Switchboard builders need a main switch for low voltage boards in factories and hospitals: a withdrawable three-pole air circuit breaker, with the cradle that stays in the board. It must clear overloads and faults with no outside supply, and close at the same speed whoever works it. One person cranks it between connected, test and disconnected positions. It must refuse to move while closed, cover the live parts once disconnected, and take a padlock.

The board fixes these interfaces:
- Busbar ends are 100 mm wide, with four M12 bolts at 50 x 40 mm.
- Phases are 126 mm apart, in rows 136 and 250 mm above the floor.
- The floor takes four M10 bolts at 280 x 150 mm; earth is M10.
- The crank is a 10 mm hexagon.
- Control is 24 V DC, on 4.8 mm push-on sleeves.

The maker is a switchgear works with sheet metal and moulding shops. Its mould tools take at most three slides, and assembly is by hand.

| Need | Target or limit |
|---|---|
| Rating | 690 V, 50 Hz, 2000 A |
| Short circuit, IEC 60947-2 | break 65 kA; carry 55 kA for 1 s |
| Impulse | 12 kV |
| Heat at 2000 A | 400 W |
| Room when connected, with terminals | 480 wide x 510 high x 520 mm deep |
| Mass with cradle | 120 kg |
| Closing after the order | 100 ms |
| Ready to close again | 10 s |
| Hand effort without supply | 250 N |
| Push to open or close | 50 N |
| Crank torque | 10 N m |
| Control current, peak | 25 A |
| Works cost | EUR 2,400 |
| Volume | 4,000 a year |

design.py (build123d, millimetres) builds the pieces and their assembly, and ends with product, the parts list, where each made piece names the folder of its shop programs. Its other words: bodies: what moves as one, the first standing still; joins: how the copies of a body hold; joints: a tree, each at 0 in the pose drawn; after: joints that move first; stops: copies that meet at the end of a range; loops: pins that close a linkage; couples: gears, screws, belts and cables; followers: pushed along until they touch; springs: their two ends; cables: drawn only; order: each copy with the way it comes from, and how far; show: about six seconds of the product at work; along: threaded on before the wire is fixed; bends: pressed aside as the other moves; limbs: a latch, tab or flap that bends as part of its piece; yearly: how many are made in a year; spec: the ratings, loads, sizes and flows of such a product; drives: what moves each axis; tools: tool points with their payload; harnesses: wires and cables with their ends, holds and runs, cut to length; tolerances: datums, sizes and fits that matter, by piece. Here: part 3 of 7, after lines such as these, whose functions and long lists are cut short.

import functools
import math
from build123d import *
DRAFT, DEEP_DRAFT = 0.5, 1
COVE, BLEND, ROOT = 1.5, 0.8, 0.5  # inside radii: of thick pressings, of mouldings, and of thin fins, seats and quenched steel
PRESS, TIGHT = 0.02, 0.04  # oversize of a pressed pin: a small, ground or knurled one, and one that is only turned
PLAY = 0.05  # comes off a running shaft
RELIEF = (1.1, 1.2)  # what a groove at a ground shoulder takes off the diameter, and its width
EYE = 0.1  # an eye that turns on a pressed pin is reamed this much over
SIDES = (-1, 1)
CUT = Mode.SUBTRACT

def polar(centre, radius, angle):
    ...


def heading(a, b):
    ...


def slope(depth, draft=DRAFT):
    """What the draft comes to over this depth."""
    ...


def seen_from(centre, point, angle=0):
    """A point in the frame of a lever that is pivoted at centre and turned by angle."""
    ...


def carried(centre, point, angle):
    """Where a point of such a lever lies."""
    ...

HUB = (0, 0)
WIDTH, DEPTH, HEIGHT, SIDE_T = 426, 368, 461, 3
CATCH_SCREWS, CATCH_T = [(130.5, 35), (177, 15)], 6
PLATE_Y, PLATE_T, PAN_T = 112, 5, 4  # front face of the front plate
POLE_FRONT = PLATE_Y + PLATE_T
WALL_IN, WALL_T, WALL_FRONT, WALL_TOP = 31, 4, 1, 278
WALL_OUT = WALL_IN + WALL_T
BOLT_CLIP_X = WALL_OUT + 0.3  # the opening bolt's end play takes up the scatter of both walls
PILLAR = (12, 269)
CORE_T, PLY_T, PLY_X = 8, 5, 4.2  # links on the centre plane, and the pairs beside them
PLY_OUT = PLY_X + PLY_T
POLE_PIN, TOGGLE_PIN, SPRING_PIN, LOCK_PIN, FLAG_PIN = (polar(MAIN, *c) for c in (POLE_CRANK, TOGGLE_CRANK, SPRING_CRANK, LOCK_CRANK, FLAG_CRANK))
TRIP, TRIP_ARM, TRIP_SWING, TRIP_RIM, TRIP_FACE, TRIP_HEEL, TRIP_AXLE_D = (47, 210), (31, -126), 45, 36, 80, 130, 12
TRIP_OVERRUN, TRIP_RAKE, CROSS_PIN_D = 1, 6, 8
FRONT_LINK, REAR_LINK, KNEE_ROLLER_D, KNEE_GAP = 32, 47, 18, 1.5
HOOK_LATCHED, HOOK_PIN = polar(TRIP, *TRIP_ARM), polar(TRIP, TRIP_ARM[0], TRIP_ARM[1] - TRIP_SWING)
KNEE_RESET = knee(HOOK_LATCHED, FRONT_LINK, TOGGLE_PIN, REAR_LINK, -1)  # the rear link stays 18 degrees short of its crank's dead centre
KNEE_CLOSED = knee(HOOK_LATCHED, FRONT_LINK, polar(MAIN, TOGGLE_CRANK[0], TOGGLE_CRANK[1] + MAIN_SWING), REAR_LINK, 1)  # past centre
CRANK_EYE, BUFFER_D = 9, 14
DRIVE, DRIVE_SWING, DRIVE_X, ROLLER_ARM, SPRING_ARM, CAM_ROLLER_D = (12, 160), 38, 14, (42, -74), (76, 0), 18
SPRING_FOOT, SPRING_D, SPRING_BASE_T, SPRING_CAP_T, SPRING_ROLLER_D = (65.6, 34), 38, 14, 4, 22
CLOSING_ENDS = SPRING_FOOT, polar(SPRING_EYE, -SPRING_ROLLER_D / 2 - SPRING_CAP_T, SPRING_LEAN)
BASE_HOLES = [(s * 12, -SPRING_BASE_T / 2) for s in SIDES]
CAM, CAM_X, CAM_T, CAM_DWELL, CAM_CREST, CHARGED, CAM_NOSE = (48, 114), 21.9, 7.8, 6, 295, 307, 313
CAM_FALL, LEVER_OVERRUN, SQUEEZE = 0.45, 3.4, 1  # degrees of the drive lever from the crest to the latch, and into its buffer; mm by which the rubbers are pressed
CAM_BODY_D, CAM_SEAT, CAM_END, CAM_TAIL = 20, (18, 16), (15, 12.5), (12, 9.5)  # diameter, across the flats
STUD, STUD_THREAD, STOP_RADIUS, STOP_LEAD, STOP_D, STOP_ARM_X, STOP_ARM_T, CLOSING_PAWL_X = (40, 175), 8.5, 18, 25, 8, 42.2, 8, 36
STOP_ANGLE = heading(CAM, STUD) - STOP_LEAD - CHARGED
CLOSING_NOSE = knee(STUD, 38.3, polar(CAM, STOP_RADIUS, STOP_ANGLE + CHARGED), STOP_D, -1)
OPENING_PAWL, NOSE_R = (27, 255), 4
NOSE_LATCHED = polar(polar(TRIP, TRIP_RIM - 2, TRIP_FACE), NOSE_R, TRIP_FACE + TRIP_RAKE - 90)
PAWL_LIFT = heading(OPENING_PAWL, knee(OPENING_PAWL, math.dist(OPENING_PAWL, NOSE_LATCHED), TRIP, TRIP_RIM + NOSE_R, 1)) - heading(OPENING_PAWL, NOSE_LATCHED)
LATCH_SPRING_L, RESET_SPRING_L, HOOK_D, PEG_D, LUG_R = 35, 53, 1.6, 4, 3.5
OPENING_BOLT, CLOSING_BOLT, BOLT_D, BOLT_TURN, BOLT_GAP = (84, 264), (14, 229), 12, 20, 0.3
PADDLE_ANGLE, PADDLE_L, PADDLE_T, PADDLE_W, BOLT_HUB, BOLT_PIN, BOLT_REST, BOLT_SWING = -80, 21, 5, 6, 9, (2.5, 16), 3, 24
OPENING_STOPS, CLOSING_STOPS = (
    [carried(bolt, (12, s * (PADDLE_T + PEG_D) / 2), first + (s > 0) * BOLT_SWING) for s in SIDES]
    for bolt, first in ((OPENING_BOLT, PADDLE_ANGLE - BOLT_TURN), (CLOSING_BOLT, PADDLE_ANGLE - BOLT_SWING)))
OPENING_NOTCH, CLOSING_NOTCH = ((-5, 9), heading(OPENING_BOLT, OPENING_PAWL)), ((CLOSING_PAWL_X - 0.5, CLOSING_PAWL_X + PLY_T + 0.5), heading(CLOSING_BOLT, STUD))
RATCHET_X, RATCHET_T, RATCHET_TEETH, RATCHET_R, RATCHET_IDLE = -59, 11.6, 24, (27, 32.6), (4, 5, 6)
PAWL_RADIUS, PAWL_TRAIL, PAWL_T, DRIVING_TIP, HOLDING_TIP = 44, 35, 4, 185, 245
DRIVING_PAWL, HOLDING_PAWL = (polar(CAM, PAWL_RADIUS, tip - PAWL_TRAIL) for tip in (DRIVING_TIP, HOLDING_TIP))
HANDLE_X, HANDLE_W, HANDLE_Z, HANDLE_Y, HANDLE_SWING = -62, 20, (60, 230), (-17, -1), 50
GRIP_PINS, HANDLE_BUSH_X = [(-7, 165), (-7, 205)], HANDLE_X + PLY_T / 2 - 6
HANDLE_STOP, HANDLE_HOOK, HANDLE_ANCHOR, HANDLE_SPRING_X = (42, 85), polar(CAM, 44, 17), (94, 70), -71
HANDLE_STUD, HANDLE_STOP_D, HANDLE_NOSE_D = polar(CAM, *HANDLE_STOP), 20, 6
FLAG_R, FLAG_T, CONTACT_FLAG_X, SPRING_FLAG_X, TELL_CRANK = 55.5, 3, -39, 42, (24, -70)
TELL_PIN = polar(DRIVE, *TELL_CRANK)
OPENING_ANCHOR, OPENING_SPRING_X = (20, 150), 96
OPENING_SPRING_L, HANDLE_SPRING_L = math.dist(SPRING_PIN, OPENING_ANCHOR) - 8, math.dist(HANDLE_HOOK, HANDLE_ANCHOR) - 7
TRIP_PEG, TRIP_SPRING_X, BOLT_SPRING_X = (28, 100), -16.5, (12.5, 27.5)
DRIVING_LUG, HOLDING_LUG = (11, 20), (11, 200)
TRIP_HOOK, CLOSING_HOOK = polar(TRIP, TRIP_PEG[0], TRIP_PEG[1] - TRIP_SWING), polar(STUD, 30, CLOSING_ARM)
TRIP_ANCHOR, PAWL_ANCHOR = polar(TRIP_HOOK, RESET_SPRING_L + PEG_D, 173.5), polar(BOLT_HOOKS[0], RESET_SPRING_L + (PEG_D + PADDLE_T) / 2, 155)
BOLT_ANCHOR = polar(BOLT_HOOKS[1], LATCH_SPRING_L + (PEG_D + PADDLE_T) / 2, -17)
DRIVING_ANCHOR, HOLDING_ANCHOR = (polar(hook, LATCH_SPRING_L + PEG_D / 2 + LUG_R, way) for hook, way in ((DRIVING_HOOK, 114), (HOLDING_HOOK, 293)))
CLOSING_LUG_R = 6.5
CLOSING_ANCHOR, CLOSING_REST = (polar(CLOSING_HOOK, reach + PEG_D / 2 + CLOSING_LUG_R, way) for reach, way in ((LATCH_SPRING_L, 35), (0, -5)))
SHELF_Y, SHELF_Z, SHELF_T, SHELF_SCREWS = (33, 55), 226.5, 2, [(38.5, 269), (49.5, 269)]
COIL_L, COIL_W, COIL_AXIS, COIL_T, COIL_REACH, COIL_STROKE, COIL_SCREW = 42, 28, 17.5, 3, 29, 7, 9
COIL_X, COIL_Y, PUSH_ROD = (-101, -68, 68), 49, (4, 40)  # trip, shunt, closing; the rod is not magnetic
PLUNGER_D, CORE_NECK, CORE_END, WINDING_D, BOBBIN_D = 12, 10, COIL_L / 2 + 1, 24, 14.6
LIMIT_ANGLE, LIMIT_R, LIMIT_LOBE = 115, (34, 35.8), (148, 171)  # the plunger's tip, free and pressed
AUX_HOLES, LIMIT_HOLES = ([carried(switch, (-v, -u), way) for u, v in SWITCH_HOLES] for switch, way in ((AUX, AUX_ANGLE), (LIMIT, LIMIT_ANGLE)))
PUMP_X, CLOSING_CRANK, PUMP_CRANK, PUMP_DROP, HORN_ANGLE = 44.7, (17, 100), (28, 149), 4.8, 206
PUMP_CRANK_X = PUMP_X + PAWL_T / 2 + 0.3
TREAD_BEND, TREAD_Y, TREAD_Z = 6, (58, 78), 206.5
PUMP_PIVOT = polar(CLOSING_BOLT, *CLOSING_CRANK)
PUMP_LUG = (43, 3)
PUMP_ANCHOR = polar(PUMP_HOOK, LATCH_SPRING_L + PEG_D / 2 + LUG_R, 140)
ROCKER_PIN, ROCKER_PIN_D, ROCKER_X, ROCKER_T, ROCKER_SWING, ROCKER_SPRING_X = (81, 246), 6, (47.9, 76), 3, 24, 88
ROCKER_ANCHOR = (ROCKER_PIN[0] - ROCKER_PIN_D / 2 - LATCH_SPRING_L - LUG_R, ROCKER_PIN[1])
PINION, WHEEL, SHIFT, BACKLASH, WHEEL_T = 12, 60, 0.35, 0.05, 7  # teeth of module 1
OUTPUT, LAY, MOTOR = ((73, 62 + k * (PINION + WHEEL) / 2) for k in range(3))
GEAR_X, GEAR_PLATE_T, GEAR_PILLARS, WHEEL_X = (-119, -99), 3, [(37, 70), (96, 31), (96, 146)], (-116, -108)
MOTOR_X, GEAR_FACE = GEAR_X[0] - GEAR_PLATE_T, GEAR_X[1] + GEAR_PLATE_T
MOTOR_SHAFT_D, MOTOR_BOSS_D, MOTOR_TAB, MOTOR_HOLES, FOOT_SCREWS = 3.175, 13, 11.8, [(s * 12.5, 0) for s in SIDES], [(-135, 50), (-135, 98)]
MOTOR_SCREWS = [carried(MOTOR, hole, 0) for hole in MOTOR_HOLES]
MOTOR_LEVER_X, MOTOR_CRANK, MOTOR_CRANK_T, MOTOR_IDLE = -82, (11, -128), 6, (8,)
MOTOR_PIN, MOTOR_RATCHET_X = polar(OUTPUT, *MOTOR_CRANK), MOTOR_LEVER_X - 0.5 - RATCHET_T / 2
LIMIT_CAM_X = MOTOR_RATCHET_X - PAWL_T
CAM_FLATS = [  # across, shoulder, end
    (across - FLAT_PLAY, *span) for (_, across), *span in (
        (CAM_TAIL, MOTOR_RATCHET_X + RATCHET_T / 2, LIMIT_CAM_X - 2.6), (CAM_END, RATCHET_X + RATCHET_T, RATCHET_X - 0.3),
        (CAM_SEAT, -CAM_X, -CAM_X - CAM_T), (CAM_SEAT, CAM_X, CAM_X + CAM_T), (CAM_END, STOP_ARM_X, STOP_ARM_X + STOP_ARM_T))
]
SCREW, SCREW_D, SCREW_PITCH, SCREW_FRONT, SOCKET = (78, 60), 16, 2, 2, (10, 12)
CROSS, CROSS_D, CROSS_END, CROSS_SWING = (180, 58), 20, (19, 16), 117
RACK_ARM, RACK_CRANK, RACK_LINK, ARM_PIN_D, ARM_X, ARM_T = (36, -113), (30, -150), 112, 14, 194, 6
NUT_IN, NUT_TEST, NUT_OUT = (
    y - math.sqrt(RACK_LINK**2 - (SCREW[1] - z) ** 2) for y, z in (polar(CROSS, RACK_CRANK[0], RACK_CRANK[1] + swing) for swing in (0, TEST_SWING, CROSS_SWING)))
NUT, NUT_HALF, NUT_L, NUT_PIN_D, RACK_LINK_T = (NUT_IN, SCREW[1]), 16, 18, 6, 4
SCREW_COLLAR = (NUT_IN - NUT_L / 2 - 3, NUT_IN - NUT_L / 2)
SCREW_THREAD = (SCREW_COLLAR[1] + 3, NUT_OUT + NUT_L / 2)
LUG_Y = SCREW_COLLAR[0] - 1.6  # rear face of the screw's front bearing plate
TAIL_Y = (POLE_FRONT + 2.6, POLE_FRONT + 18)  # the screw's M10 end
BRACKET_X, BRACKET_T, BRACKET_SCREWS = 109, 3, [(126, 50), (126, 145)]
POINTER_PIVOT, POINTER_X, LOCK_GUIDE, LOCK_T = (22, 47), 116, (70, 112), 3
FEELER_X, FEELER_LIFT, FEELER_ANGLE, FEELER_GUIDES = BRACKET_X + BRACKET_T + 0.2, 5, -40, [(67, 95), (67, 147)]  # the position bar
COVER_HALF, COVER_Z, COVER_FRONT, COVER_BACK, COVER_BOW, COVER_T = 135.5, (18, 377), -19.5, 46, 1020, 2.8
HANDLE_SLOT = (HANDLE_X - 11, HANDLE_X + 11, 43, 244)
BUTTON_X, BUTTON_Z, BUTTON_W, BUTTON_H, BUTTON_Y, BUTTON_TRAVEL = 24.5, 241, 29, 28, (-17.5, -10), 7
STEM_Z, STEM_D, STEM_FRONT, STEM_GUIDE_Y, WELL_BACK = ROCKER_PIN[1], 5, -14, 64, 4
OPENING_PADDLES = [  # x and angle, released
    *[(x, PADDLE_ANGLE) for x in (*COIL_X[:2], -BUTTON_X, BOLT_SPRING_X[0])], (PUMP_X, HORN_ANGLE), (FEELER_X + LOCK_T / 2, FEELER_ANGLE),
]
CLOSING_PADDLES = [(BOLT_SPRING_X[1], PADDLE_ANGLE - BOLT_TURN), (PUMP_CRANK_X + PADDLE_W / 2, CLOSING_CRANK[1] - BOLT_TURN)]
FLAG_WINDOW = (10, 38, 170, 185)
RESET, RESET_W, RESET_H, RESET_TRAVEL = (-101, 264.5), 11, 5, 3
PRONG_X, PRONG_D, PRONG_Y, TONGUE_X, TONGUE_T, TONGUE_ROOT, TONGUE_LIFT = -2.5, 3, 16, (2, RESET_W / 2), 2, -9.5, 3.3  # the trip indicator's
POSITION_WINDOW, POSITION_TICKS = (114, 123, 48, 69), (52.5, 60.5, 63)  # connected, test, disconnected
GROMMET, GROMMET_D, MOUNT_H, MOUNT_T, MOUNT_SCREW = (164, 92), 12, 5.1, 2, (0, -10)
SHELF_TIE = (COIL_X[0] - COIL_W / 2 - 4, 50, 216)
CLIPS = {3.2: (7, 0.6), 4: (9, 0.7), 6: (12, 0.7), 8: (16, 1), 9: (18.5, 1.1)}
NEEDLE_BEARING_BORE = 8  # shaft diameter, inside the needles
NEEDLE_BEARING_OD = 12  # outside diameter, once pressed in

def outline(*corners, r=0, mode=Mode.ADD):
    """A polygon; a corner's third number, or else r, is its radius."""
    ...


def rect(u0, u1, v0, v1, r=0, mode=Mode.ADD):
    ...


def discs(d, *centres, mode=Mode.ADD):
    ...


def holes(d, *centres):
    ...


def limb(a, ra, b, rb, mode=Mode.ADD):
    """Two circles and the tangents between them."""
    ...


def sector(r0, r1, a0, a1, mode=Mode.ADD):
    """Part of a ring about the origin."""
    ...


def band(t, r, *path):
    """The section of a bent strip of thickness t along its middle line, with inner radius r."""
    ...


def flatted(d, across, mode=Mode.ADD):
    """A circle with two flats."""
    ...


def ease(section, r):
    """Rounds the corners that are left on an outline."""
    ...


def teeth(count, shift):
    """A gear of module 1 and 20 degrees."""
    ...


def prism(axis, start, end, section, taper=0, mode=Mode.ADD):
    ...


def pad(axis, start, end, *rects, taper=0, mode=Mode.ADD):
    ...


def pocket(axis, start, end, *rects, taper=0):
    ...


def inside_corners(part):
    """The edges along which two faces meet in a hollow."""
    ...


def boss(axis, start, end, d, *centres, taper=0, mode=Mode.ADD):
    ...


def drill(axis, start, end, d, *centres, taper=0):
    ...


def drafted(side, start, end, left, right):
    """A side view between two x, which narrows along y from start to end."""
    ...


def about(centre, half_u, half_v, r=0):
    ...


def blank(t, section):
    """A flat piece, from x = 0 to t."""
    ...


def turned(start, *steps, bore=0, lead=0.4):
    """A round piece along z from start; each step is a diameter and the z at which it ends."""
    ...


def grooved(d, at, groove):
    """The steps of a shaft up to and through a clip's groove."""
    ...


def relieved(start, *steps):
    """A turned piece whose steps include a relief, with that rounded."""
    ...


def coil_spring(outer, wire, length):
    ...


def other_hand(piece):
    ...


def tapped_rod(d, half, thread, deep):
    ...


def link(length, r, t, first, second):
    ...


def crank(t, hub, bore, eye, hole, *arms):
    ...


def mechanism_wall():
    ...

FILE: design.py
def make_right_wall():
    with BuildSketch() as slot:  # its ends stop the rocker
        ends = [carried(OPENING_BOLT, seen_from(OPENING_BOLT, ROCKER_PIN), turn) for turn in (2.3, ROCKER_SWING - 2.3)]
        limb(ends[0], ROCKER_PIN_D / 2 + 0.75, ends[1], ROCKER_PIN_D / 2 + 0.75)
    with BuildPart() as part:
        add(mechanism_wall())
        prism("x", WALL_IN, WALL_OUT, slot, mode=CUT)
        drill("x", WALL_IN, WALL_OUT, PEG_D - PRESS, BOLT_ANCHOR, CLOSING_ANCHOR, PUMP_ANCHOR, CLOSING_REST, *CLOSING_STOPS)
    return part.part


def make_left_wall():
    with BuildPart() as part:
        add(other_hand(mechanism_wall()))
        drill("x", -WALL_IN, -WALL_OUT, 8, HOLDING_PAWL, HANDLE_STUD, HANDLE_ANCHOR)
        drill("x", -WALL_IN, -WALL_OUT, PEG_D - PRESS, TRIP_ANCHOR, HOLDING_ANCHOR, *OPENING_STOPS)
    return part.part


def make_pillar():
    return tapped_rod(10, WALL_IN, 5, 14)


def axle(journal, *steps):
    """Turns in both walls, which hold it by its shoulders."""
    return turned(-WALL_OUT, (journal - PLAY, 0.1 - WALL_IN), *steps, (journal - PLAY, WALL_OUT))


def make_trip_axle():
    return axle(10, (TRIP_AXLE_D + PRESS, CORE_T / 2), (TRIP_AXLE_D - PLAY, WALL_IN - 0.1))


def make_pawl_axle():
    return axle(8, (12, -CORE_T / 2), (10 + PRESS, CORE_T / 2), (9.5, WALL_IN - 0.1))


def make_buffer_pin():
    return axle(6, (CROSS_PIN_D, WALL_IN - 0.1))


def make_buffer():
    """One stops the main shaft; the cams' crests rub on the other, so that they do not fly on under the falling rollers."""
    return turned(0.2 - WALL_IN, (BUFFER_D, WALL_IN - 0.2), bore=8, lead=0)


def make_trip_lever():
    """Drawn latched. The pawl holds the sector's leading face, and rides on its rim once released; the face is raked to throw the pawl out even when dry."""
    eye, seat = polar(HUB, *TRIP_ARM), polar(HUB, TRIP_RIM - 2, TRIP_FACE)
    root, tip = (polar(seat, along, TRIP_FACE + TRIP_RAKE) for along in (-28, 6))
    with BuildSketch() as flat:
        sector(8, TRIP_RIM, TRIP_FACE - 25, TRIP_HEEL)
        outline(root, polar(root, 2 * TRIP_RIM, TRIP_FACE - 45), tip, mode=CUT)
        limb(HUB, 12, eye, 9)
        ease(flat, 1.5)
        holes(TRIP_AXLE_D, HUB)
        holes(8 + EYE, eye)
        holes(PEG_D - PRESS, polar(HUB, *TRIP_PEG))
    return blank(CORE_T, flat)


def make_front_link():
    """Its hump meets the trip axle when the toggle has passed centre."""
    stop = seen_from(HOOK_LATCHED, TRIP, heading(HOOK_LATCHED, KNEE_CLOSED))
    hump = polar(stop, TRIP_AXLE_D / 2 + 6, -70)
    with BuildSketch() as flat:
        limb(HUB, 8.5, (FRONT_LINK, 0), 8.5)
        limb(HUB, 8.5, hump, 6)
        limb((FRONT_LINK, 0), 8.5, hump, 6)
        holes(8, HUB)
        holes(10, (FRONT_LINK, 0))
    return blank(PLY_T, flat)


def make_rear_link():
    return link(REAR_LINK, 8.5, CORE_T, 10 + EYE, 8)


def make_hook_pin():
    return turned(-PLY_OUT, (8 + PRESS, PLY_OUT))


def clipped_pin(d, half):
    return turned(-half - 2.4, *grooved(d, -half - CLIPS[8][1] - 0.05, 8), *grooved(d, half, 8), (d, half + 2.4))


def make_knee_pin():
    return clipped_pin(10 + PRESS, DRIVE_X + PLY_T + 0.1)


def make_knee_roller():
    return turned(PLY_OUT + 0.1, (KNEE_ROLLER_D, DRIVE_X + PLY_T), bore=10 + EYE)


def make_follower_pin():
    """The needles run on its ends."""
    d, seat, half = NEEDLE_BEARING_BORE, DRIVE_X + PLY_T, CAM_X + CAM_T - 1.9
    return turned(-half - 2.4, *grooved(d, -half - CLIPS[6][1] - 0.05, 6), (d, -seat), (10 + PRESS, seat), *grooved(d, half, 6), (d, half + 2.4))


def make_cam_roller():
    return turned(DRIVE_X + PLY_T + 0.1, (CAM_ROLLER_D, CAM_X + CAM_T - 2), bore=NEEDLE_BEARING_OD)


def make_lever_buffer():
    """Lies between the drive levers; its nose strikes the cam shaft and takes what the closing springs have left."""
    roller, shaft = polar(HUB, *ROLLER_ARM), seen_from(DRIVE, CAM)
    nose = polar(shaft, CAM_BODY_D / 2 + 10 - SQUEEZE, heading(shaft, roller))
    with BuildSketch() as side:
        limb(HUB, 10, roller, 10)
        limb(roller, 9.5, nose, 10)
        ease(side, 3)
        holes(14, HUB)
        holes(10, roller)
    with BuildPart() as part:
        prism("x", 0.2 - DRIVE_X, DRIVE_X - 0.2, side)
    return part.part


def make_drive_lever():
    """Its straight back lifts the knee just past centre, and lets it roll forward in a trip."""
    folded, closed = seen_from(DRIVE, KNEE_RESET, -DRIVE_SWING), seen_from(DRIVE, KNEE_CLOSED)
    lean = heading(folded, closed)
    root, crest = (polar(polar(place, KNEE_ROLLER_D / 2 + KNEE_GAP + 6, lean - 90), beyond, lean) for place, beyond in ((folded, -26), (closed, 4)))
    roller, eye = polar(HUB, *ROLLER_ARM), polar(HUB, *SPRING_ARM)
    with BuildSketch() as flat:
        limb(root, 6, crest, 6)
        limb(crest, 6, eye, 9)
        limb((40, -3), 9, eye, 9)
        limb(HUB, 10, roller, 10)
        outline(HUB, roller, (42, -6), crest, (22, 0))
        holes(24, seen_from(DRIVE, CAM, -DRIVE_SWING))
        ease(flat, 1.5)
        holes(12, HUB)
        holes(10, roller, eye)
    return blank(PLY_T, flat)


def make_drive_shaft():
    seat, journal, outer = 12 + PRESS, 10 - PLAY, DRIVE_X + PLY_T
    return turned(-WALL_OUT, (journal, 0.1 - WALL_IN), (11.5, -outer), (seat, -DRIVE_X), (14, DRIVE_X), (seat, outer), (11.5, WALL_IN - 0.1), (journal, CLOSING_PAWL_X),
                  (8 + TIGHT, CLOSING_PAWL_X + PLY_T))


def make_telltale_crank():
    return crank(PLY_T, 8, 8, 5, PEG_D - PRESS, TELL_CRANK)


def make_cap_pin():
    return turned(-DRIVE_X - PLY_T, (10 + PRESS, DRIVE_X + PLY_T))


def make_spring_roller():
    return turned(0.2 - DRIVE_X, (SPRING_ROLLER_D, DRIVE_X - 0.2), bore=10 + EYE)


def make_spring_base():
    with BuildPart() as part:
        pad("z", -SPRING_BASE_T, 0, about(HUB, WALL_IN, 20))
        drill("z", -SPRING_BASE_T, 0, 16)
        for s in SIDES:
            drill("x", s * WALL_IN, s * (WALL_IN - 14), 6, *BASE_HOLES)
    return part.part


def make_spring_guide():
    return turned(-SPRING_BASE_T, (16 + 1.5 * TIGHT, 0), (19, 61), bore=12)


def make_spring_cap():
    """A tappet: both closing springs press it against the drive lever's roller."""
    with BuildPart() as part:
        add(turned(-SPRING_CAP_T, (SPRING_D, 0), (12 - PLAY, 70)))
        fillet(part.edges().filter_by(GeomType.CIRCLE).filter_by_position(Axis.Z, -0.1, 0.1).sort_by(SortBy.RADIUS)[0], 1.5)
    return part.part


def make_outer_closing_spring():
    return coil_spring(SPRING_D, 5, math.dist(*CLOSING_ENDS))


def make_inner_closing_spring():
    return coil_spring(26.5, 3.2, math.dist(*CLOSING_ENDS))


def make_cam_shaft():
    journal, tail, seat_end, arm_end = 16 - PLAY, CAM_TAIL[0] - PLAY, CAM_X + CAM_T, STOP_ARM_X + STOP_ARM_T
    clips = LIMIT_CAM_X - 1.25, MOTOR_LEVER_X + PLY_T + 0.1, HANDLE_BUSH_X - 1.25
    with BuildPart() as part:
        add(turned(CAM_FLATS[0][2], *[step for z in clips for step in grooved(tail, z, 9)], (tail, RATCHET_X - 0.3),
                   (CAM_END[0] - PLAY, RATCHET_X + RATCHET_T), (journal, -seat_end), (CAM_SEAT[0] - PLAY, -CAM_X), (CAM_BODY_D, CAM_X), (CAM_SEAT[0] - PLAY, seat_end),
                   (journal, STOP_ARM_X), *grooved(CAM_END[0] - PLAY, arm_end, 9), (12, arm_end + 3.5)))
        for across, shoulder, end in CAM_FLATS:
            pocket("z", shoulder, end, *[(-across, across, s * across / 2, s * across) for s in SIDES])
    return part.part


def roller_on_cam(turn):
    """The roller's centre in the cam's frame: a quick rise on the slack spring, and a fall after the crest that urges the cam on with three times its friction."""
    arch = CHARGED - CAM_CREST
    share = max(turn - CAM_DWELL, 0) / (CAM_CREST - arch - CAM_DWELL)
    rising = (DRIVE_SWING - CAM_FALL + LEVER_OVERRUN) * (1.5 * share - 0.5 * share**2) - LEVER_OVERRUN
    lever = rising if share < 1 else DRIVE_SWING - CAM_FALL * ((turn - CAM_CREST) / arch) ** 2
    return seen_from(CAM, polar(DRIVE, ROLLER_ARM[0], ROLLER_ARM[1] - lever), turn)


def make_cam():
    """Its base circle lies under the roller, so that the drive lever lands on its buffer."""
    r, turns, lowest = CAM_ROLLER_D / 2, (*range(16, 280, 15), *range(CAM_NOSE - 30, CAM_NOSE + 1, 6)), roller_on_cam(0)
    base, start = math.hypot(*lowest) - r, heading(HUB, lowest)
    flank = [polar(roller_on_cam(t), r, heading(roller_on_cam(t - 1), roller_on_cam(t + 1)) - 90) for t in turns]
    heel = polar(HUB, base, start - CAM_NOSE)
    with BuildSketch() as flat:
        with BuildLine():
            dwell = ThreePointArc(heel, polar(HUB, base, start), polar(HUB, base, start - CAM_DWELL))
            Spline(dwell @ 1, *flank)
            Line(flank[-1], heel)
        make_face()
        ease(flat, 0.8)
        flatted(*CAM_SEAT, mode=CUT)
    return blank(CAM_T, flat)


def ratchet(seat, missing):
    """Teeth are missing where the pawl must idle, once the springs are charged."""
    (root, tip), corners = RATCHET_R, []
    for k in range(RATCHET_TEETH):
        face = DRIVING_TIP + k * 360 / RATCHET_TEETH
        corners += [(*polar(HUB, root, face), 10)] if k in missing else [polar(HUB, root, face), polar(HUB, tip, face)]
    with BuildSketch() as flat:
        outline(*corners, r=0.6)
        flatted(*seat, mode=CUT)
    return blank(RATCHET_T / 2, flat)


def make_ratchet_wheel():
    return ratchet(CAM_END, RATCHET_IDLE)


def ratchet_pawl(tip, reach, angle):
    """About its pivot, with the wheel's radius through its tip along +y."""
    pivot, root = polar(HUB, PAWL_RADIUS, -PAWL_TRAIL), RATCHET_R[0]
    beak = [(root - 0.1, -0.05, 0.7), (root + 9.5, -0.6, 2), (root + 14.5, -9, 8), (pivot[0] + 6, pivot[1]), (pivot[0] - 5.5, pivot[1]), (root + 6, -9, 3)]
    with BuildSketch() as flat:
        outline(*[(u - pivot[0], v - pivot[1], *r) for u, v, *r in beak])
        limb(HUB, 7, polar(HUB, reach, angle - tip), LUG_R)
        ease(flat, 1)
        holes(6, HUB)
        holes(HOOK_D, polar(HUB, reach, angle - tip))
    return blank(PAWL_T, flat)


def make_driving_pawl():
    return ratchet_pawl(DRIVING_TIP, *DRIVING_LUG)


def make_holding_pawl():
    return ratchet_pawl(HOLDING_TIP, *HOLDING_LUG)


def make_latch_spring():
    return coil_spring(4.5, 0.5, LATCH_SPRING_L)


def make_bolt_spring():
    return coil_spring(6, 0.6, RESET_SPRING_L)


def make_reset_spring():
    return coil_spring(6, 0.7, RESET_SPRING_L)


def make_pawl_pin():
    return turned(-PLY_T, (5 + PRESS, 0), (6 - PLAY, PAWL_T + 0.6), (10, PAWL_T + 1.8))


def make_holding_stud():
    seat = -RATCHET_X - RATCHET_T - WALL_OUT
    return turned(-WALL_T, (8, 0), (12, seat - 0.1), *grooved(6 - PLAY, seat + PAWL_T + 0.1, 4), (6 - PLAY, seat + PAWL_T + 2))


def make_handle_stop():
    """Takes a hand's full force at both ends of the stroke."""
    seat = -HANDLE_X - PLY_T / 2 - WALL_OUT
    return turned(-WALL_T, (8, 0), (HANDLE_STOP_D, 11), (14, seat - 0.3), (HANDLE_NOSE_D, seat + PLY_T + 1))


def make_handle_stud():
    hook = -HANDLE_SPRING_X - WALL_OUT
    return turned(-WALL_T, (8 + TIGHT, 0), (10, 6), (8, 22), (6, hook - 1), (4.5, hook + 1), (6, hook + 4))


def make_handle_lever():
    radius, angle = HANDLE_STOP
    low, high = (seen_from(CAM, p) for p in GRIP_PINS)
    with BuildSketch() as flat:
        limb(HUB, 16, (low[0] + 9, low[1] - 12), 15)
        limb((low[0] + 9, low[1] - 12), 15, (high[0], high[1] + 8), 6)
        limb(HUB, 14, seen_from(CAM, DRIVING_PAWL), 8)
        sector(10, radius + 9, 5, 130)
        sector(radius - 3.2, radius + 3.2, angle - HANDLE_SWING, angle, mode=CUT)
        holes(HANDLE_NOSE_D + PLAY, polar(HUB, radius, angle), polar(HUB, radius, angle - HANDLE_SWING))
        holes(14, HUB)
        holes(5, seen_from(CAM, DRIVING_PAWL))
        holes(6, seen_from(CAM, HANDLE_HOOK))
        holes(4, low, high)
        holes(PEG_D - PRESS, seen_from(CAM, DRIVING_ANCHOR))
    return blank(PLY_T, flat)


def grip_moulding():
    (front, back), half, t, cheek = HANDLE_Y, HANDLE_W / 2, 2.7, PLY_T / 2 + 0.05
    with BuildSketch() as side:
        outline((front, HANDLE_Z[0], 3), (back, HANDLE_Z[0] - 0.2), (back, HANDLE_Z[1] + 0.2), (front, HANDLE_Z[1], 1.5))
    with BuildPart() as part:
        add(drafted(side, back, front, -half, half))
        fillet(part.edges().filter_by(Axis.Z).group_by(Axis.Y)[0], 2)
        pocket("y", back, front + t, (t - half, half - t, HANDLE_Z[0] + 2.1, HANDLE_Z[1] - 2.1), taper=DRAFT)
        pad("y", front + t, back, *[(s * cheek, s * (cheek + 1.7), GRIP_PINS[0][1] - 8, GRIP_PINS[1][1] + 8) for s in SIDES], taper=DRAFT)
        fillet(inside_corners(part), BLEND)
    return part.part


def make_handle_grip():
    with BuildPart() as part:
        add(grip_moulding())
        drill("x", -HANDLE_W / 2, HANDLE_W / 2, 4, *GRIP_PINS)
    return part.part


def make_handle_spring():
    return coil_spring(10, 1, HANDLE_SPRING_L)


def make_stop_arm():
    eye = polar(HUB, STOP_RADIUS, STOP_ANGLE)
    with BuildSketch() as flat:
        limb(HUB, 13, eye, 9)
        flatted(*CAM_END, mode=CUT)
        holes(STOP_D, eye)
    return blank(STOP_ARM_T, flat)


def make_stop_pin():
    return turned(CLOSING_PAWL_X, (STOP_D + PRESS, STOP_ARM_X + STOP_ARM_T))


def pawl_tail(pivot, bolt, way):
    """The arm whose corner rests on the round side of a latch bolt, and passes its flat by turning that way."""
    reach = math.dist(pivot, bolt) - BOLT_GAP
    edge = heading(pivot, bolt) - way * math.degrees(math.asin(BOLT_D / 2 / reach))
    sector(reach - 16, reach, *sorted((edge, edge - way * 10)))
    limb(HUB, 9, polar(HUB, reach - 12, edge - way * 5), 4)


def make_opening_pawl():
    """Drawn latched, with its heel on the pillar. One spring draws it down and turns the bolt over its tail."""
    nose, heel = (seen_from(OPENING_PAWL, p) for p in (NOSE_LATCHED, polar(PILLAR, 9, -90)))
    lug = seen_from(OPENING_PAWL, PAWL_ANCHOR, PAWL_LIFT)
    with BuildSketch() as flat:
        pawl_tail(OPENING_PAWL, OPENING_BOLT, 1)
        limb(nose, NOSE_R, polar(nose, 12, TRIP_FACE - 15), 5)
        limb(HUB, 8, heel, 4)
        limb(HUB, 8, lug, 5)
        ease(flat, 0.5)
        holes(PEG_D - PRESS, lug)
        holes(10, HUB)
    return blank(CORE_T, flat)


def make_closing_pawl():
    lug = seen_from(STUD, CLOSING_HOOK)
    with BuildSketch() as flat:
        pawl_tail(STUD, CLOSING_BOLT, -1)
        limb(HUB, 9, seen_from(STUD, CLOSING_NOSE), STOP_D / 2)
        discs(2 * CLOSING_LUG_R, lug)
        ease(flat, 0.5)
        holes(HOOK_D, polar(lug, CLOSING_LUG_R - LUG_R, heading(CLOSING_HOOK, CLOSING_ANCHOR)))
        holes(8, HUB)
    return blank(PLY_T, flat)


def pivot_stud(reach, start, *tail):
    return turned(start, *tail, (8 + TIGHT, 0), (12, 0.9), *grooved(8 - PLAY, reach - WALL_OUT + 0.1, 6), (8 - PLAY, reach - WALL_OUT + 2.4))


def make_closing_stud():
    """Takes the blow of the cam as it runs onto its latch: an M8 nut draws its collar on the wall."""
    return pivot_stud(SPRING_FLAG_X + FLAG_T, -WALL_T - STUD_THREAD, (8, -WALL_T), (6.4, 2 - WALL_T))


def make_flag_stud():
    return pivot_stud(-CONTACT_FLAG_X, -WALL_T)

def latch_bolt(start, end, grooves, notch, facing, paddles):
    """A shaft that is cut to half round where its pawl passes, and drilled for each paddle's pin."""
    with BuildPart() as part:
        add(turned(start, *[step for z in grooves for step in grooved(BOLT_D - PLAY, z, 9)], (BOLT_D - PLAY, end)))
        with BuildSketch(Plane.XZ.rotated((0, 0, facing))):
            rect(0, BOLT_D, *notch, ROOT)
        extrude(amount=BOLT_D, both=True, mode=CUT)
        with Locations(*[Plane((0, 0, z), z_dir=polar(HUB, 1, angle + 90)) for z, angle in paddles]):
            Hole(BOLT_PIN[0] / 2)
    return part.part


def make_opening_bolt():
    """Drawn released."""
    return latch_bolt(COIL_X[0] - 5, FEELER_X + 6.5, (-BOLT_CLIP_X - 1.15, BOLT_CLIP_X, ROCKER_X[1] + ROCKER_T + 0.1), *OPENING_NOTCH, OPENING_PADDLES)


def make_closing_bolt():
    """Drawn released."""
    return latch_bolt(-WALL_OUT - 3.5, PUMP_CRANK_X + PADDLE_W + 1, (-WALL_OUT - 1.25, 0.1 - WALL_IN), *CLOSING_NOTCH, CLOSING_PADDLES)


def bolt_arm(length, r, eye):
    with BuildSketch() as plan:
        discs(2 * BOLT_HUB, HUB)
        limb(HUB, r, (length, 0), r)
        ease(plan, 2)
        holes(BOLT_D, HUB)
        holes(eye, (length, 0))
    with BuildPart() as part:
        prism("z", -PADDLE_W / 2, PADDLE_W / 2, plan)
        drill("y", -BOLT_HUB, BOLT_HUB, BOLT_PIN[0])
    return part.part


def make_paddle():
    return bolt_arm(PADDLE_L, PADDLE_T / 2, HOOK_D)


def make_closing_crank():
    return bolt_arm(CLOSING_CRANK[0], 5.5, 5)


def make_rocker_link():
    with BuildSketch() as flat:
        limb(HUB, BOLT_HUB + 0.5, seen_from(OPENING_BOLT, ROCKER_PIN), 6.5)
        holes(BOLT_D + EYE, HUB)
        holes(ROCKER_PIN_D, seen_from(OPENING_BOLT, ROCKER_PIN))
    return blank(ROCKER_T, flat)


def make_rocker_pin():
    """The close button and the closing coil both push it."""
    d, hook = ROCKER_PIN_D + PRESS, ROCKER_SPRING_X
    return turned(BUTTON_X - 3.5, (d, hook - 0.65), (3.2, hook + 0.65), (d, hook + 3), lead=0.2)


def make_anti_pump_catch():
    """Drawn raised, with its barb behind the rocker's pin, which draws it back and so turns the closing bolt. The main shaft treads its foot down
    as the contacts close, and the barb cannot rise again until the order is taken away; the opening bolt, while it is turned, holds its horn down."""
    barb, saddle = ROCKER_PIN[0] + ROCKER_PIN_D / 2 + 0.7, ROCKER_PIN[1] - ROCKER_PIN_D / 2
    t, (front, back), ankle = PAWL_T, TREAD_Y, TREAD_Z + TREAD_BEND + 1
    corners = [(11, 241, 0), (front, 238), (front, ankle, 0), (back, ankle, 0), (back, ankle + 7), (63.5, ankle + 7), (63.5, 237.5), (92, 237.5), (92, saddle + 4.5),
               (barb, saddle + 4.5, 0.8), (barb, saddle, 0.8), (68, saddle), (68, 257.8, 1), (56, 257.8), (56, 246.5, 0), (11, 250, 0)]
    with BuildSketch() as foot:
        band(t, TREAD_BEND, *[(x, z - PUMP_PIVOT[1]) for x, z in ((t / 2, ankle), (t / 2, TREAD_Z - t / 2), (3 * t + TREAD_BEND, TREAD_Z - t / 2))])
    with BuildSketch() as flat:
        outline(*[(*seen_from(PUMP_PIVOT, (y, z)), *r) for y, z, *r in corners], r=2)
        discs(14, HUB)
        limb(PUMP_LUG, LUG_R, (PUMP_LUG[0] + 6, PUMP_LUG[1]), LUG_R)
        ease(flat, 1)
        holes(6, HUB)
        holes(HOOK_D, PUMP_LUG)
    with BuildPart() as part:
        prism("x", 0, t, flat)
        prism("y", front - PUMP_PIVOT[0], back - PUMP_PIVOT[0], foot)
    return part.part


def make_stem_guide():
    with BuildPart() as part:
        add(turned(-WALL_T, (8 + TIGHT, 0), (10, 12)))
        drill("x", -5, 5, STEM_D + 0.5, (0, WALL_IN - BUTTON_X))
    return part.part


def fork(way, inner, outer, pin):
    """An arm from the origin with an open radial slot."""
    limb(HUB, 7, polar(HUB, outer - pin / 2 - 4, way), pin / 2 + 4)
    outline(*[carried(HUB, (u, s * (pin / 2 + 4)), way) for u, s in ((inner, -1), (outer, -1), (outer, 1), (inner, 1))], r=1)
    limb(polar(HUB, inner, way), pin / 2 + 0.1, polar(HUB, outer, way), pin / 2 + 0.1, mode=CUT)


def flag(x, face, tail):
    """Two fields on a drum behind a window; its face runs from the arm's side."""
    with BuildSketch() as arm:
        add(tail.sketch)
        limb(HUB, 8, polar(HUB, FLAG_R - 5, 180), 4.5)
        holes(8.2, HUB)
    with BuildSketch() as drum:
        sector(FLAG_R - FLAG_T, FLAG_R, 168.5, 202)
    with BuildPart() as part:
        prism("x", x, x + FLAG_T, arm)
        prism("x", *face, drum, DRAFT)
    return part.part


def make_contact_flag():
    with BuildSketch() as tail:
        fork(heading(STUD, FLAG_PIN), 50, 56.5, 4)
    return flag(CONTACT_FLAG_X, (CONTACT_FLAG_X, 2 - FLAG_WINDOW[0]), tail)


def make_spring_flag():
    """The drum's weight keeps its tail on the telltale pin."""
    with BuildSketch() as tail:
        outline(*[carried(HUB, p, heading(STUD, TELL_PIN)) for p in ((0, -7.5), (55, -6), (55, -2), (0, -2))], r=1)
    return flag(SPRING_FLAG_X, (SPRING_FLAG_X + FLAG_T, FLAG_WINDOW[0] - 2), tail)


# Motor operator


def make_motor_plate():
    t, heel = GEAR_PLATE_T, PLATE_Y - 8
    x, y = MOTOR_X + t / 2, PLATE_Y - t / 2
    with BuildSketch() as side:
        outline((29, 62), (60, 23), (heel, 23), (heel, 156), (54, 156), (29, 78), r=6)
        holes(10, OUTPUT, LAY)
        holes(MOTOR_BOSS_D, MOTOR)
        holes(4.5, *GEAR_PILLARS)
        holes(3.4, *MOTOR_SCREWS)
    with BuildSketch() as foot:
        band(t, t, (x, heel), (x, y), (FOOT_SCREWS[0][0] - 11, y))
    with BuildPart() as part:
        prism("x", MOTOR_X, GEAR_X[0], side)
        prism("z", 36, 112, foot)
        drill("y", PLATE_Y - t, PLATE_Y, 5.5, *FOOT_SCREWS)
    return part.part


def make_gear_plate():
    with BuildSketch() as flat:
        outline((29, 62), (60, 23), (PLATE_Y - 8, 23), (PLATE_Y - 8, 153), (28, 169), (6, 142), (29, 118), r=6)
        holes(10, OUTPUT, LAY)
        holes(20, CAM)
        holes(4.5, *GEAR_PILLARS)
        holes(3, *LIMIT_HOLES)
    return blank(GEAR_PLATE_T, flat)


def gear(count, shift, start, end, bore=0):
    with BuildPart() as part:
        with BuildSketch(Plane.XY.offset(start)):
            teeth(count, shift)
            if bore:
                holes(bore, HUB)
        extrude(amount=end - start)
    return part.part


def make_motor_pinion():
    return gear(PINION, SHIFT, 0, WHEEL_T + 1, MOTOR_SHAFT_D - PRESS)


def make_gear_wheel():
    return gear(WHEEL, -SHIFT, 0, WHEEL_T, 10)


def lay_shaft_blank(pinion_d):
    left, right = GEAR_X
    return turned(left - 4.5, (8 - PLAY, left + 1.1), (10 + PRESS, WHEEL_X[0] + WHEEL_T), (pinion_d, right - 1.6), (10, right - 1.1), (8 - PLAY, right + 4.5))


def make_lay_shaft():
    with BuildPart() as part:
        add([lay_shaft_blank(9), gear(PINION, SHIFT, WHEEL_X[0] + WHEEL_T, GEAR_X[1] - 1.6)])
    return part.part


def make_output_shaft():
    left, right = GEAR_X
    return turned(left - 4.5, (8 - PLAY, left + 1.1), (9.5, WHEEL_X[1]), (10 + PRESS, WHEEL_X[1] + WHEEL_T), (12, right - 1.1), (8 - PLAY, MOTOR_RATCHET_X),
                  (7 + PRESS, MOTOR_RATCHET_X + MOTOR_CRANK_T))


def make_motor_crank():
    return crank(MOTOR_CRANK_T, 8, 7, 6.5, 6 - PRESS, MOTOR_CRANK)


def make_motor_lever():
    """Each turn of the crank rocks it once, and its pawl pushes the ratchet on by a tooth."""
    pivot, anchor = (seen_from(CAM, p) for p in (HOLDING_PAWL, HOLDING_ANCHOR))
    middle, throw = math.dist(CAM, OUTPUT), MOTOR_CRANK[0]
    with BuildSketch() as flat:
        limb(HUB, 12, pivot, 7)
        limb(pivot, 7, anchor, 5)
        fork(heading(CAM, MOTOR_PIN), middle - throw - 1, middle + throw + 6, 6)
        holes(CAM_TAIL[0], HUB)
        holes(5, pivot)
        holes(PEG_D - PRESS, anchor)
    return blank(PLY_T, flat)


def make_motor_ratchet():
    return ratchet(CAM_TAIL, MOTOR_IDLE)


def make_limit_cam():
    """Its lobe switches the motor off while the springs are charged."""
    (free, crest), (first, last) = LIMIT_R, LIMIT_LOBE
    with BuildSketch() as flat:
        discs(24, HUB)
        sector(10, crest, first, last)
        outline(polar(HUB, 10, first - 60), polar(HUB, free - 1, first - 9), polar(HUB, crest, first), polar(HUB, crest, last), polar(HUB, free - 1, last + 9), polar(HUB, 10, last + 60))
        ease(flat, 2)
        flatted(*CAM_TAIL, mode=CUT)
    return blank(PAWL_T, flat)


# Trip, shunt and closing coils


def shelf(way, coils, end):
    t, z = SHELF_T, SHELF_Z + SHELF_T / 2
    with BuildSketch() as section:
        band(t, t, (way * (WALL_OUT + t / 2), WALL_TOP - 2), (way * (WALL_OUT + t / 2), z), (end, z))
    prism("y", *SHELF_Y, section)
    drill("x", way * WALL_OUT, way * (WALL_OUT + t), 4.5, *SHELF_SCREWS)
    drill("z", SHELF_Z, SHELF_Z + t, 3.4, *[(x + s * COIL_SCREW, COIL_Y) for x in coils for s in SIDES])


def make_left_shelf():
    t, (face, y, z) = SHELF_T, SHELF_TIE
    with BuildSketch() as tongue:  # carries a mount for the harness
        band(t, t, (face + 7, SHELF_Z + t / 2), (face + t / 2, SHELF_Z + t / 2), (face + t / 2, z - 7))
    with BuildPart() as part:
        shelf(-1, COIL_X[:2], face + 7)
        prism("y", *SHELF_Y, tongue)
        drill("x", face, face + t, 4, (y + MOUNT_SCREW[1], z))
    return part.part


def make_right_shelf():
    t, x, (y, z) = SHELF_T, ROCKER_SPRING_X, ROCKER_ANCHOR
    with BuildSketch() as ear:  # for the rocker's spring
        band(t, t, (x - 6, SHELF_Z + t / 2), (x, SHELF_Z + t / 2), (x, z + LUG_R))
    with BuildPart() as part:
        shelf(1, COIL_X[2:], x - 6)
        prism("y", SHELF_Y[0], y + LUG_R, ear)
        drill("x", x - t, x + t, 2, ROCKER_ANCHOR)
    return part.part


def make_coil_yoke():
    """The taller leg guides the trip indicator, and holds its catch."""
    y, z, button = (COIL_L - COIL_T) / 2, COIL_T / 2 - COIL_AXIS, RESET[1] - SHELF_Z - SHELF_T - COIL_AXIS
    with BuildSketch() as section:
        band(COIL_T, 0.8 * COIL_T, (-y, button + 8), (-y, z), (y, z), (y, COIL_W / 2))
    with BuildPart() as part:
        prism("x", -COIL_W / 2, COIL_W / 2, section)
        drill("y", -COIL_L, 0, PLUNGER_D + 0.2)
        drill("y", -COIL_L, 0, PRONG_D + 0.3, (PRONG_X, button))
        pocket("y", -COIL_L, 0, (TONGUE_X[0] - 0.3, TONGUE_X[1] + 0.3, button - TONGUE_T - 0.1, button + 3, 0.5))
        drill("y", 0, COIL_L, CORE_NECK)
        drill("z", -COIL_AXIS, 0, 3, (-COIL_SCREW, 0), (COIL_SCREW, 0))
    return part.part


def make_coil_bobbin():
    end, bore, rim = COIL_L / 2 - COIL_T - 0.1, PLUNGER_D / 2 + 0.1, WINDING_D / 2 + 0.5
    half = [(bore + slope(end), end), (rim, end), (rim, end - 1.3), (BOBBIN_D / 2, end - 1.5)]
    with BuildPart() as part:
        with BuildSketch(Plane.XZ):
            outline((bore, 0), *half, *[(r, -z) for r, z in half[::-1]])
        revolve(axis=Axis.Z)
    return part.part


def make_coil_winding():
    end = COIL_L / 2 - COIL_T - 1.6
    return turned(-end, (WINDING_D, end), bore=BOBBIN_D, lead=0)


def coil_core(*tail):
    return turned(COIL_STROKE, (PLUNGER_D, COIL_L / 2 - COIL_T), *tail, bore=PUSH_ROD[0] + 0.2, lead=0.2)


def make_coil_core():
    """Riveted over the yoke."""
    return coil_core((CORE_NECK - PRESS, COIL_L / 2), (PLUNGER_D, CORE_END))


def make_push_rod():
    """Its clip stops the plunger's return."""
    d, length = PUSH_ROD
    return turned(COIL_REACH - length, *grooved(d, CORE_END, 3.2), (d, COIL_REACH))


def make_coil_plunger():
    with BuildPart() as part:
        add(turned(-COIL_L / 2 - 15, (18, -COIL_L / 2 - 13), (PLUNGER_D - PLAY, 0)))
        drill("z", 0, COIL_REACH - PUSH_ROD[1] - 2, PUSH_ROD[0] - PRESS)
    return part.part


def make_plunger_spring():
    return coil_spring(PLUNGER_D + 1.7, 0.7, 13)


# Racking


def make_racking_screw():
    """M16, with a hexagon socket for the crank. The nut stops on its collar, so a forced crank strains only the screw."""
    (relief, shoulder), (tail, end) = SCREW_THREAD, TAIL_Y
    with BuildPart() as part:
        add(turned(SCREW_FRONT, (SCREW_D - PLAY, SCREW_COLLAR[0]), (21.5, SCREW_COLLAR[1]), (13, relief), (SCREW_D, shoulder),
                   (12 - PLAY, tail), (7.7, tail + 2.5), (10, end)))
        with BuildSketch(Plane.XY.offset(SCREW_FRONT)):
            RegularPolygon(SOCKET[0] / 2, 6, major_radius=False)
        extrude(amount=SOCKET[1], mode=CUT)
        drill("z", SCREW_FRONT, SCREW_FRONT + SOCKET[1] + 3, SOCKET[0] - 0.1)  # takes the broach's chips
    return part.part


def make_thrust_washer():
    return turned(POLE_FRONT, (25, TAIL_Y[0] - 0.1), bore=14.5)


def make_thrust_sleeve():
    return turned(NUT_OUT + NUT_L / 2, (20, PLATE_Y - 1.05), bore=12)


def make_racking_nut():
    trunnion = NUT_HALF + RACK_LINK_T + 1
    with BuildPart() as part:
        add(turned(-trunnion, (8 - PLAY, -NUT_HALF), (28, NUT_HALF), (8 - PLAY, trunnion), (NUT_PIN_D, POINTER_X + FLAG_T + 1 - SCREW[0])))
        pocket("z", -NUT_HALF, NUT_HALF, *[(s * NUT_L / 2, s * NUT_L, -NUT_L, NUT_L) for s in SIDES])
        drill("x", -NUT_L, NUT_L, SCREW_D)
    return part.part


def make_racking_link():
    """Cranked, to pass under the cross shaft."""
    line = [HUB, (RACK_LINK - 45, 0), (RACK_LINK - 28, -6.5), (RACK_LINK, 0)]
    with BuildSketch() as flat:
        for a, b in zip(line, line[1:]):
            limb(a, 7, b, 7)
        holes(8, HUB, line[-1])
    return blank(RACK_LINK_T, flat)


def make_racking_pin():
    end = NUT_HALF + 0.2 + RACK_LINK_T
    return turned(-end, (8 + TIGHT, end))


def make_cross_shaft():
    end, (d, across) = ARM_X + ARM_T, CROSS_END
    with BuildPart() as part:
        add(turned(-end, (d + PRESS, -ARM_X), (CROSS_D - PLAY, ARM_X), (d + PRESS, end)))
        for s in SIDES:
            pocket("z", s * ARM_X, s * end, *[(-CROSS_D, CROSS_D, k * (across + PRESS) / 2, k * CROSS_D) for k in SIDES])
    return part.part


def make_racking_crank():
    return crank(ARM_T, 15, CROSS_D, 8, 8 + EYE, RACK_CRANK)


def make_racking_arm():
    eye = polar(HUB, *RACK_ARM)
    with BuildSketch() as flat:
        limb(HUB, 16, eye, 9)
        flatted(*CROSS_END, mode=CUT)
        holes(10, eye)
    return blank(ARM_T, flat)


def make_arm_pin():
    d, (less, wide) = 10 + PRESS, RELIEF
    return relieved(-ARM_T, (d, -wide), (d - less, 0), (ARM_PIN_D, CATCH_T + 0.5))


def make_racking_bracket():
    t, x = BRACKET_T, BRACKET_X
    with BuildSketch() as plan:
        band(t, t, (x + t / 2, 12), (x + t / 2, PLATE_Y - t / 2), (136, PLATE_Y - t / 2))
    with BuildSketch() as cuts:
        limb((0, SCREW[1]), 3.2, (NUT_OUT + 1, SCREW[1]), 3.2)
        discs(6, OPENING_ANCHOR, LOCK_GUIDE, POINTER_PIVOT, *FEELER_GUIDES)
    with BuildPart() as part:
        prism("z", 36, 160, plan)
        prism("x", x, x + t, cuts, mode=CUT)
        drill("y", PLATE_Y - t, PLATE_Y, 5.5, *BRACKET_SCREWS)
    return part.part


def make_bearing_plate():
    with BuildPart() as part:
        pad("y", LUG_Y - 4, LUG_Y, (SCREW[0] - 16, BRACKET_X, SCREW[1] - 16, SCREW[1] + 16))
        drill("y", LUG_Y - 4, LUG_Y, 18, SCREW)
    return part.part


def make_pointer_pin():
    reach = POINTER_X + FLAG_T - BRACKET_X - BRACKET_T
    return turned(-BRACKET_T, (6 + PRESS, 0), (7, reach + 0.2), (11, reach + 1.7))


def make_position_flag():
    with BuildSketch() as arm:
        limb(HUB, 6.5, polar(HUB, 28, 170), 2.5)
        fork(heading(POINTER_PIVOT, NUT), 23, 80, NUT_PIN_D)
    with BuildSketch() as tip:
        sector(28.5, 30.5, 165, 175)
    with BuildPart() as part:
        prism("x", POINTER_X, POINTER_X + FLAG_T, arm)
        prism("x", POINTER_X, POSITION_WINDOW[1] + 2, tip, DRAFT)
        boss("x", POINTER_X, BRACKET_X + BRACKET_T + 0.1, 12, taper=1)
        drill("x", BRACKET_X, POINTER_X + FLAG_T, 7.2)
    return part.part


def make_interlock_bar():
    """Hangs on the main shaft, and drops across the crank socket as the contacts close."""
    way = heading(LOCK_PIN, LOCK_GUIDE)
    guide, corner, tip = (seen_from(LOCK_PIN, p) for p in (LOCK_GUIDE, (-3.5, 106), (-3.5, SCREW[1] + 14.5)))
    with BuildSketch() as flat:
        limb(HUB, 7, polar(guide, 4, way), 7.5)
        limb(polar(guide, 4, way), 7, corner, 5)
        limb(corner, 5, tip, 3.5)
        limb(polar(guide, 1, way), 3.1, polar(guide, -23, way), 3.1, mode=CUT)
        holes(7, HUB)
    return blank(LOCK_T, flat)


def make_position_bar():
    """Rides on the racking nut's pin, with a notch for each position. Between them it is lifted and holds the opening bolt turned, so that the breaker cannot close."""
    r, y = NUT_PIN_D / 2 + PLAY, FEELER_GUIDES[0][0]
    sole, apex = SCREW[1] + NUT_PIN_D / 2 - FEELER_LIFT, SCREW[1] + r * math.sqrt(2)
    reach, top = polar(polar(OPENING_BOLT, PADDLE_L, FEELER_ANGLE), PADDLE_T / 2 + FEELER_LIFT, -90)
    toe, heel, instep, waist = NUT_IN - 10, NUT_OUT + 10, sole + 14, FEELER_GUIDES[1][1] + 9
    notches = [corner for at in (NUT_IN, NUT_TEST, NUT_OUT) for corner in ((at - apex + sole, sole), (at, apex, r), (at + apex - sole, sole))]
    with BuildSketch() as flat:
        outline((toe, sole), *notches, (heel, sole), (heel, instep), (y + 9, instep + 6, 6), (y + 9, top - 10, 6), (reach + 4, top - 7), (reach + 4, top),
                (y - 3, top, 6), (y - 3, waist + 8, 6), (y - 9, waist, 6), (y - 9, instep + 6, 6), (toe, instep), r=2)
        for guide in FEELER_GUIDES:
            limb(guide, 3.55, polar(guide, FEELER_LIFT + 0.3, -90), 3.55, mode=CUT)
    return blank(LOCK_T, flat)


def make_interlock_pin():
    return turned(-PLY_T, (6 + PRESS, 0), (7 - 2 * PLAY, LOCK_T + 0.7), (11, LOCK_T + 2))


def make_interlock_stud():
    reach = BRACKET_X - SCREW[0]
    return turned(-BRACKET_T, (6 + PRESS, 0), (10, reach - LOCK_T / 2 - 0.2), *grooved(6, reach + LOCK_T / 2 + 0.4, 4), (6, reach + 4.5))


# Front


def bow(front, x):
    """The y of a face of the cover's curvature, x from its middle."""
    radius = COVER_BOW + COVER_FRONT - front
    return front + radius - math.sqrt(radius**2 - x**2)


def bowed(front, back, half=COVER_HALF + 6, flare=0, corner=0):
    """What lies behind such a face, at all heights."""
    with BuildPart() as room:
        with BuildSketch() as plan:
            with BuildLine():
                arc = ThreePointArc((-half, bow(front, half)), (0, front), (half, bow(front, half)))
                Polyline(arc @ 1, (half + flare, back), (-half - flare, back), arc @ 0)
            make_face()
            if corner:
                fillet(plan.vertices().group_by(Axis.Y)[0], corner)
        extrude(amount=HEIGHT, dir=(0, 0, 1))
    return room.part


def engrave(front, deep, pattern):
    with BuildPart(mode=Mode.PRIVATE) as tool:
        prism("y", front - 1, front + 12, pattern)
        add(bowed(front + deep, COVER_BACK), mode=CUT)
    add(tool.part, mode=CUT)


def cover_room(wall):
    (low, high), flare = COVER_Z, 1.1
    with BuildPart() as room:
        pad("y", COVER_BACK, COVER_FRONT - 1, (-WIDTH, WIDTH, low + wall - flare, high - wall + flare), taper=DEEP_DRAFT)
        add(bowed(COVER_FRONT + wall, COVER_BACK, COVER_HALF - wall, 1, 4 - wall), mode=Mode.INTERSECT)
    return room.part


def finger_scoop():
    """The hollow over the handle."""
    (left, right, _, top), face = HANDLE_SLOT, COVER_FRONT - 1
    with BuildSketch() as side:
        outline((face, top - 1), (-9, top), (-16, top + 5, 12), (face, top + 16))
    with BuildPart() as room:
        prism("x", left, right, side)
    return room.part
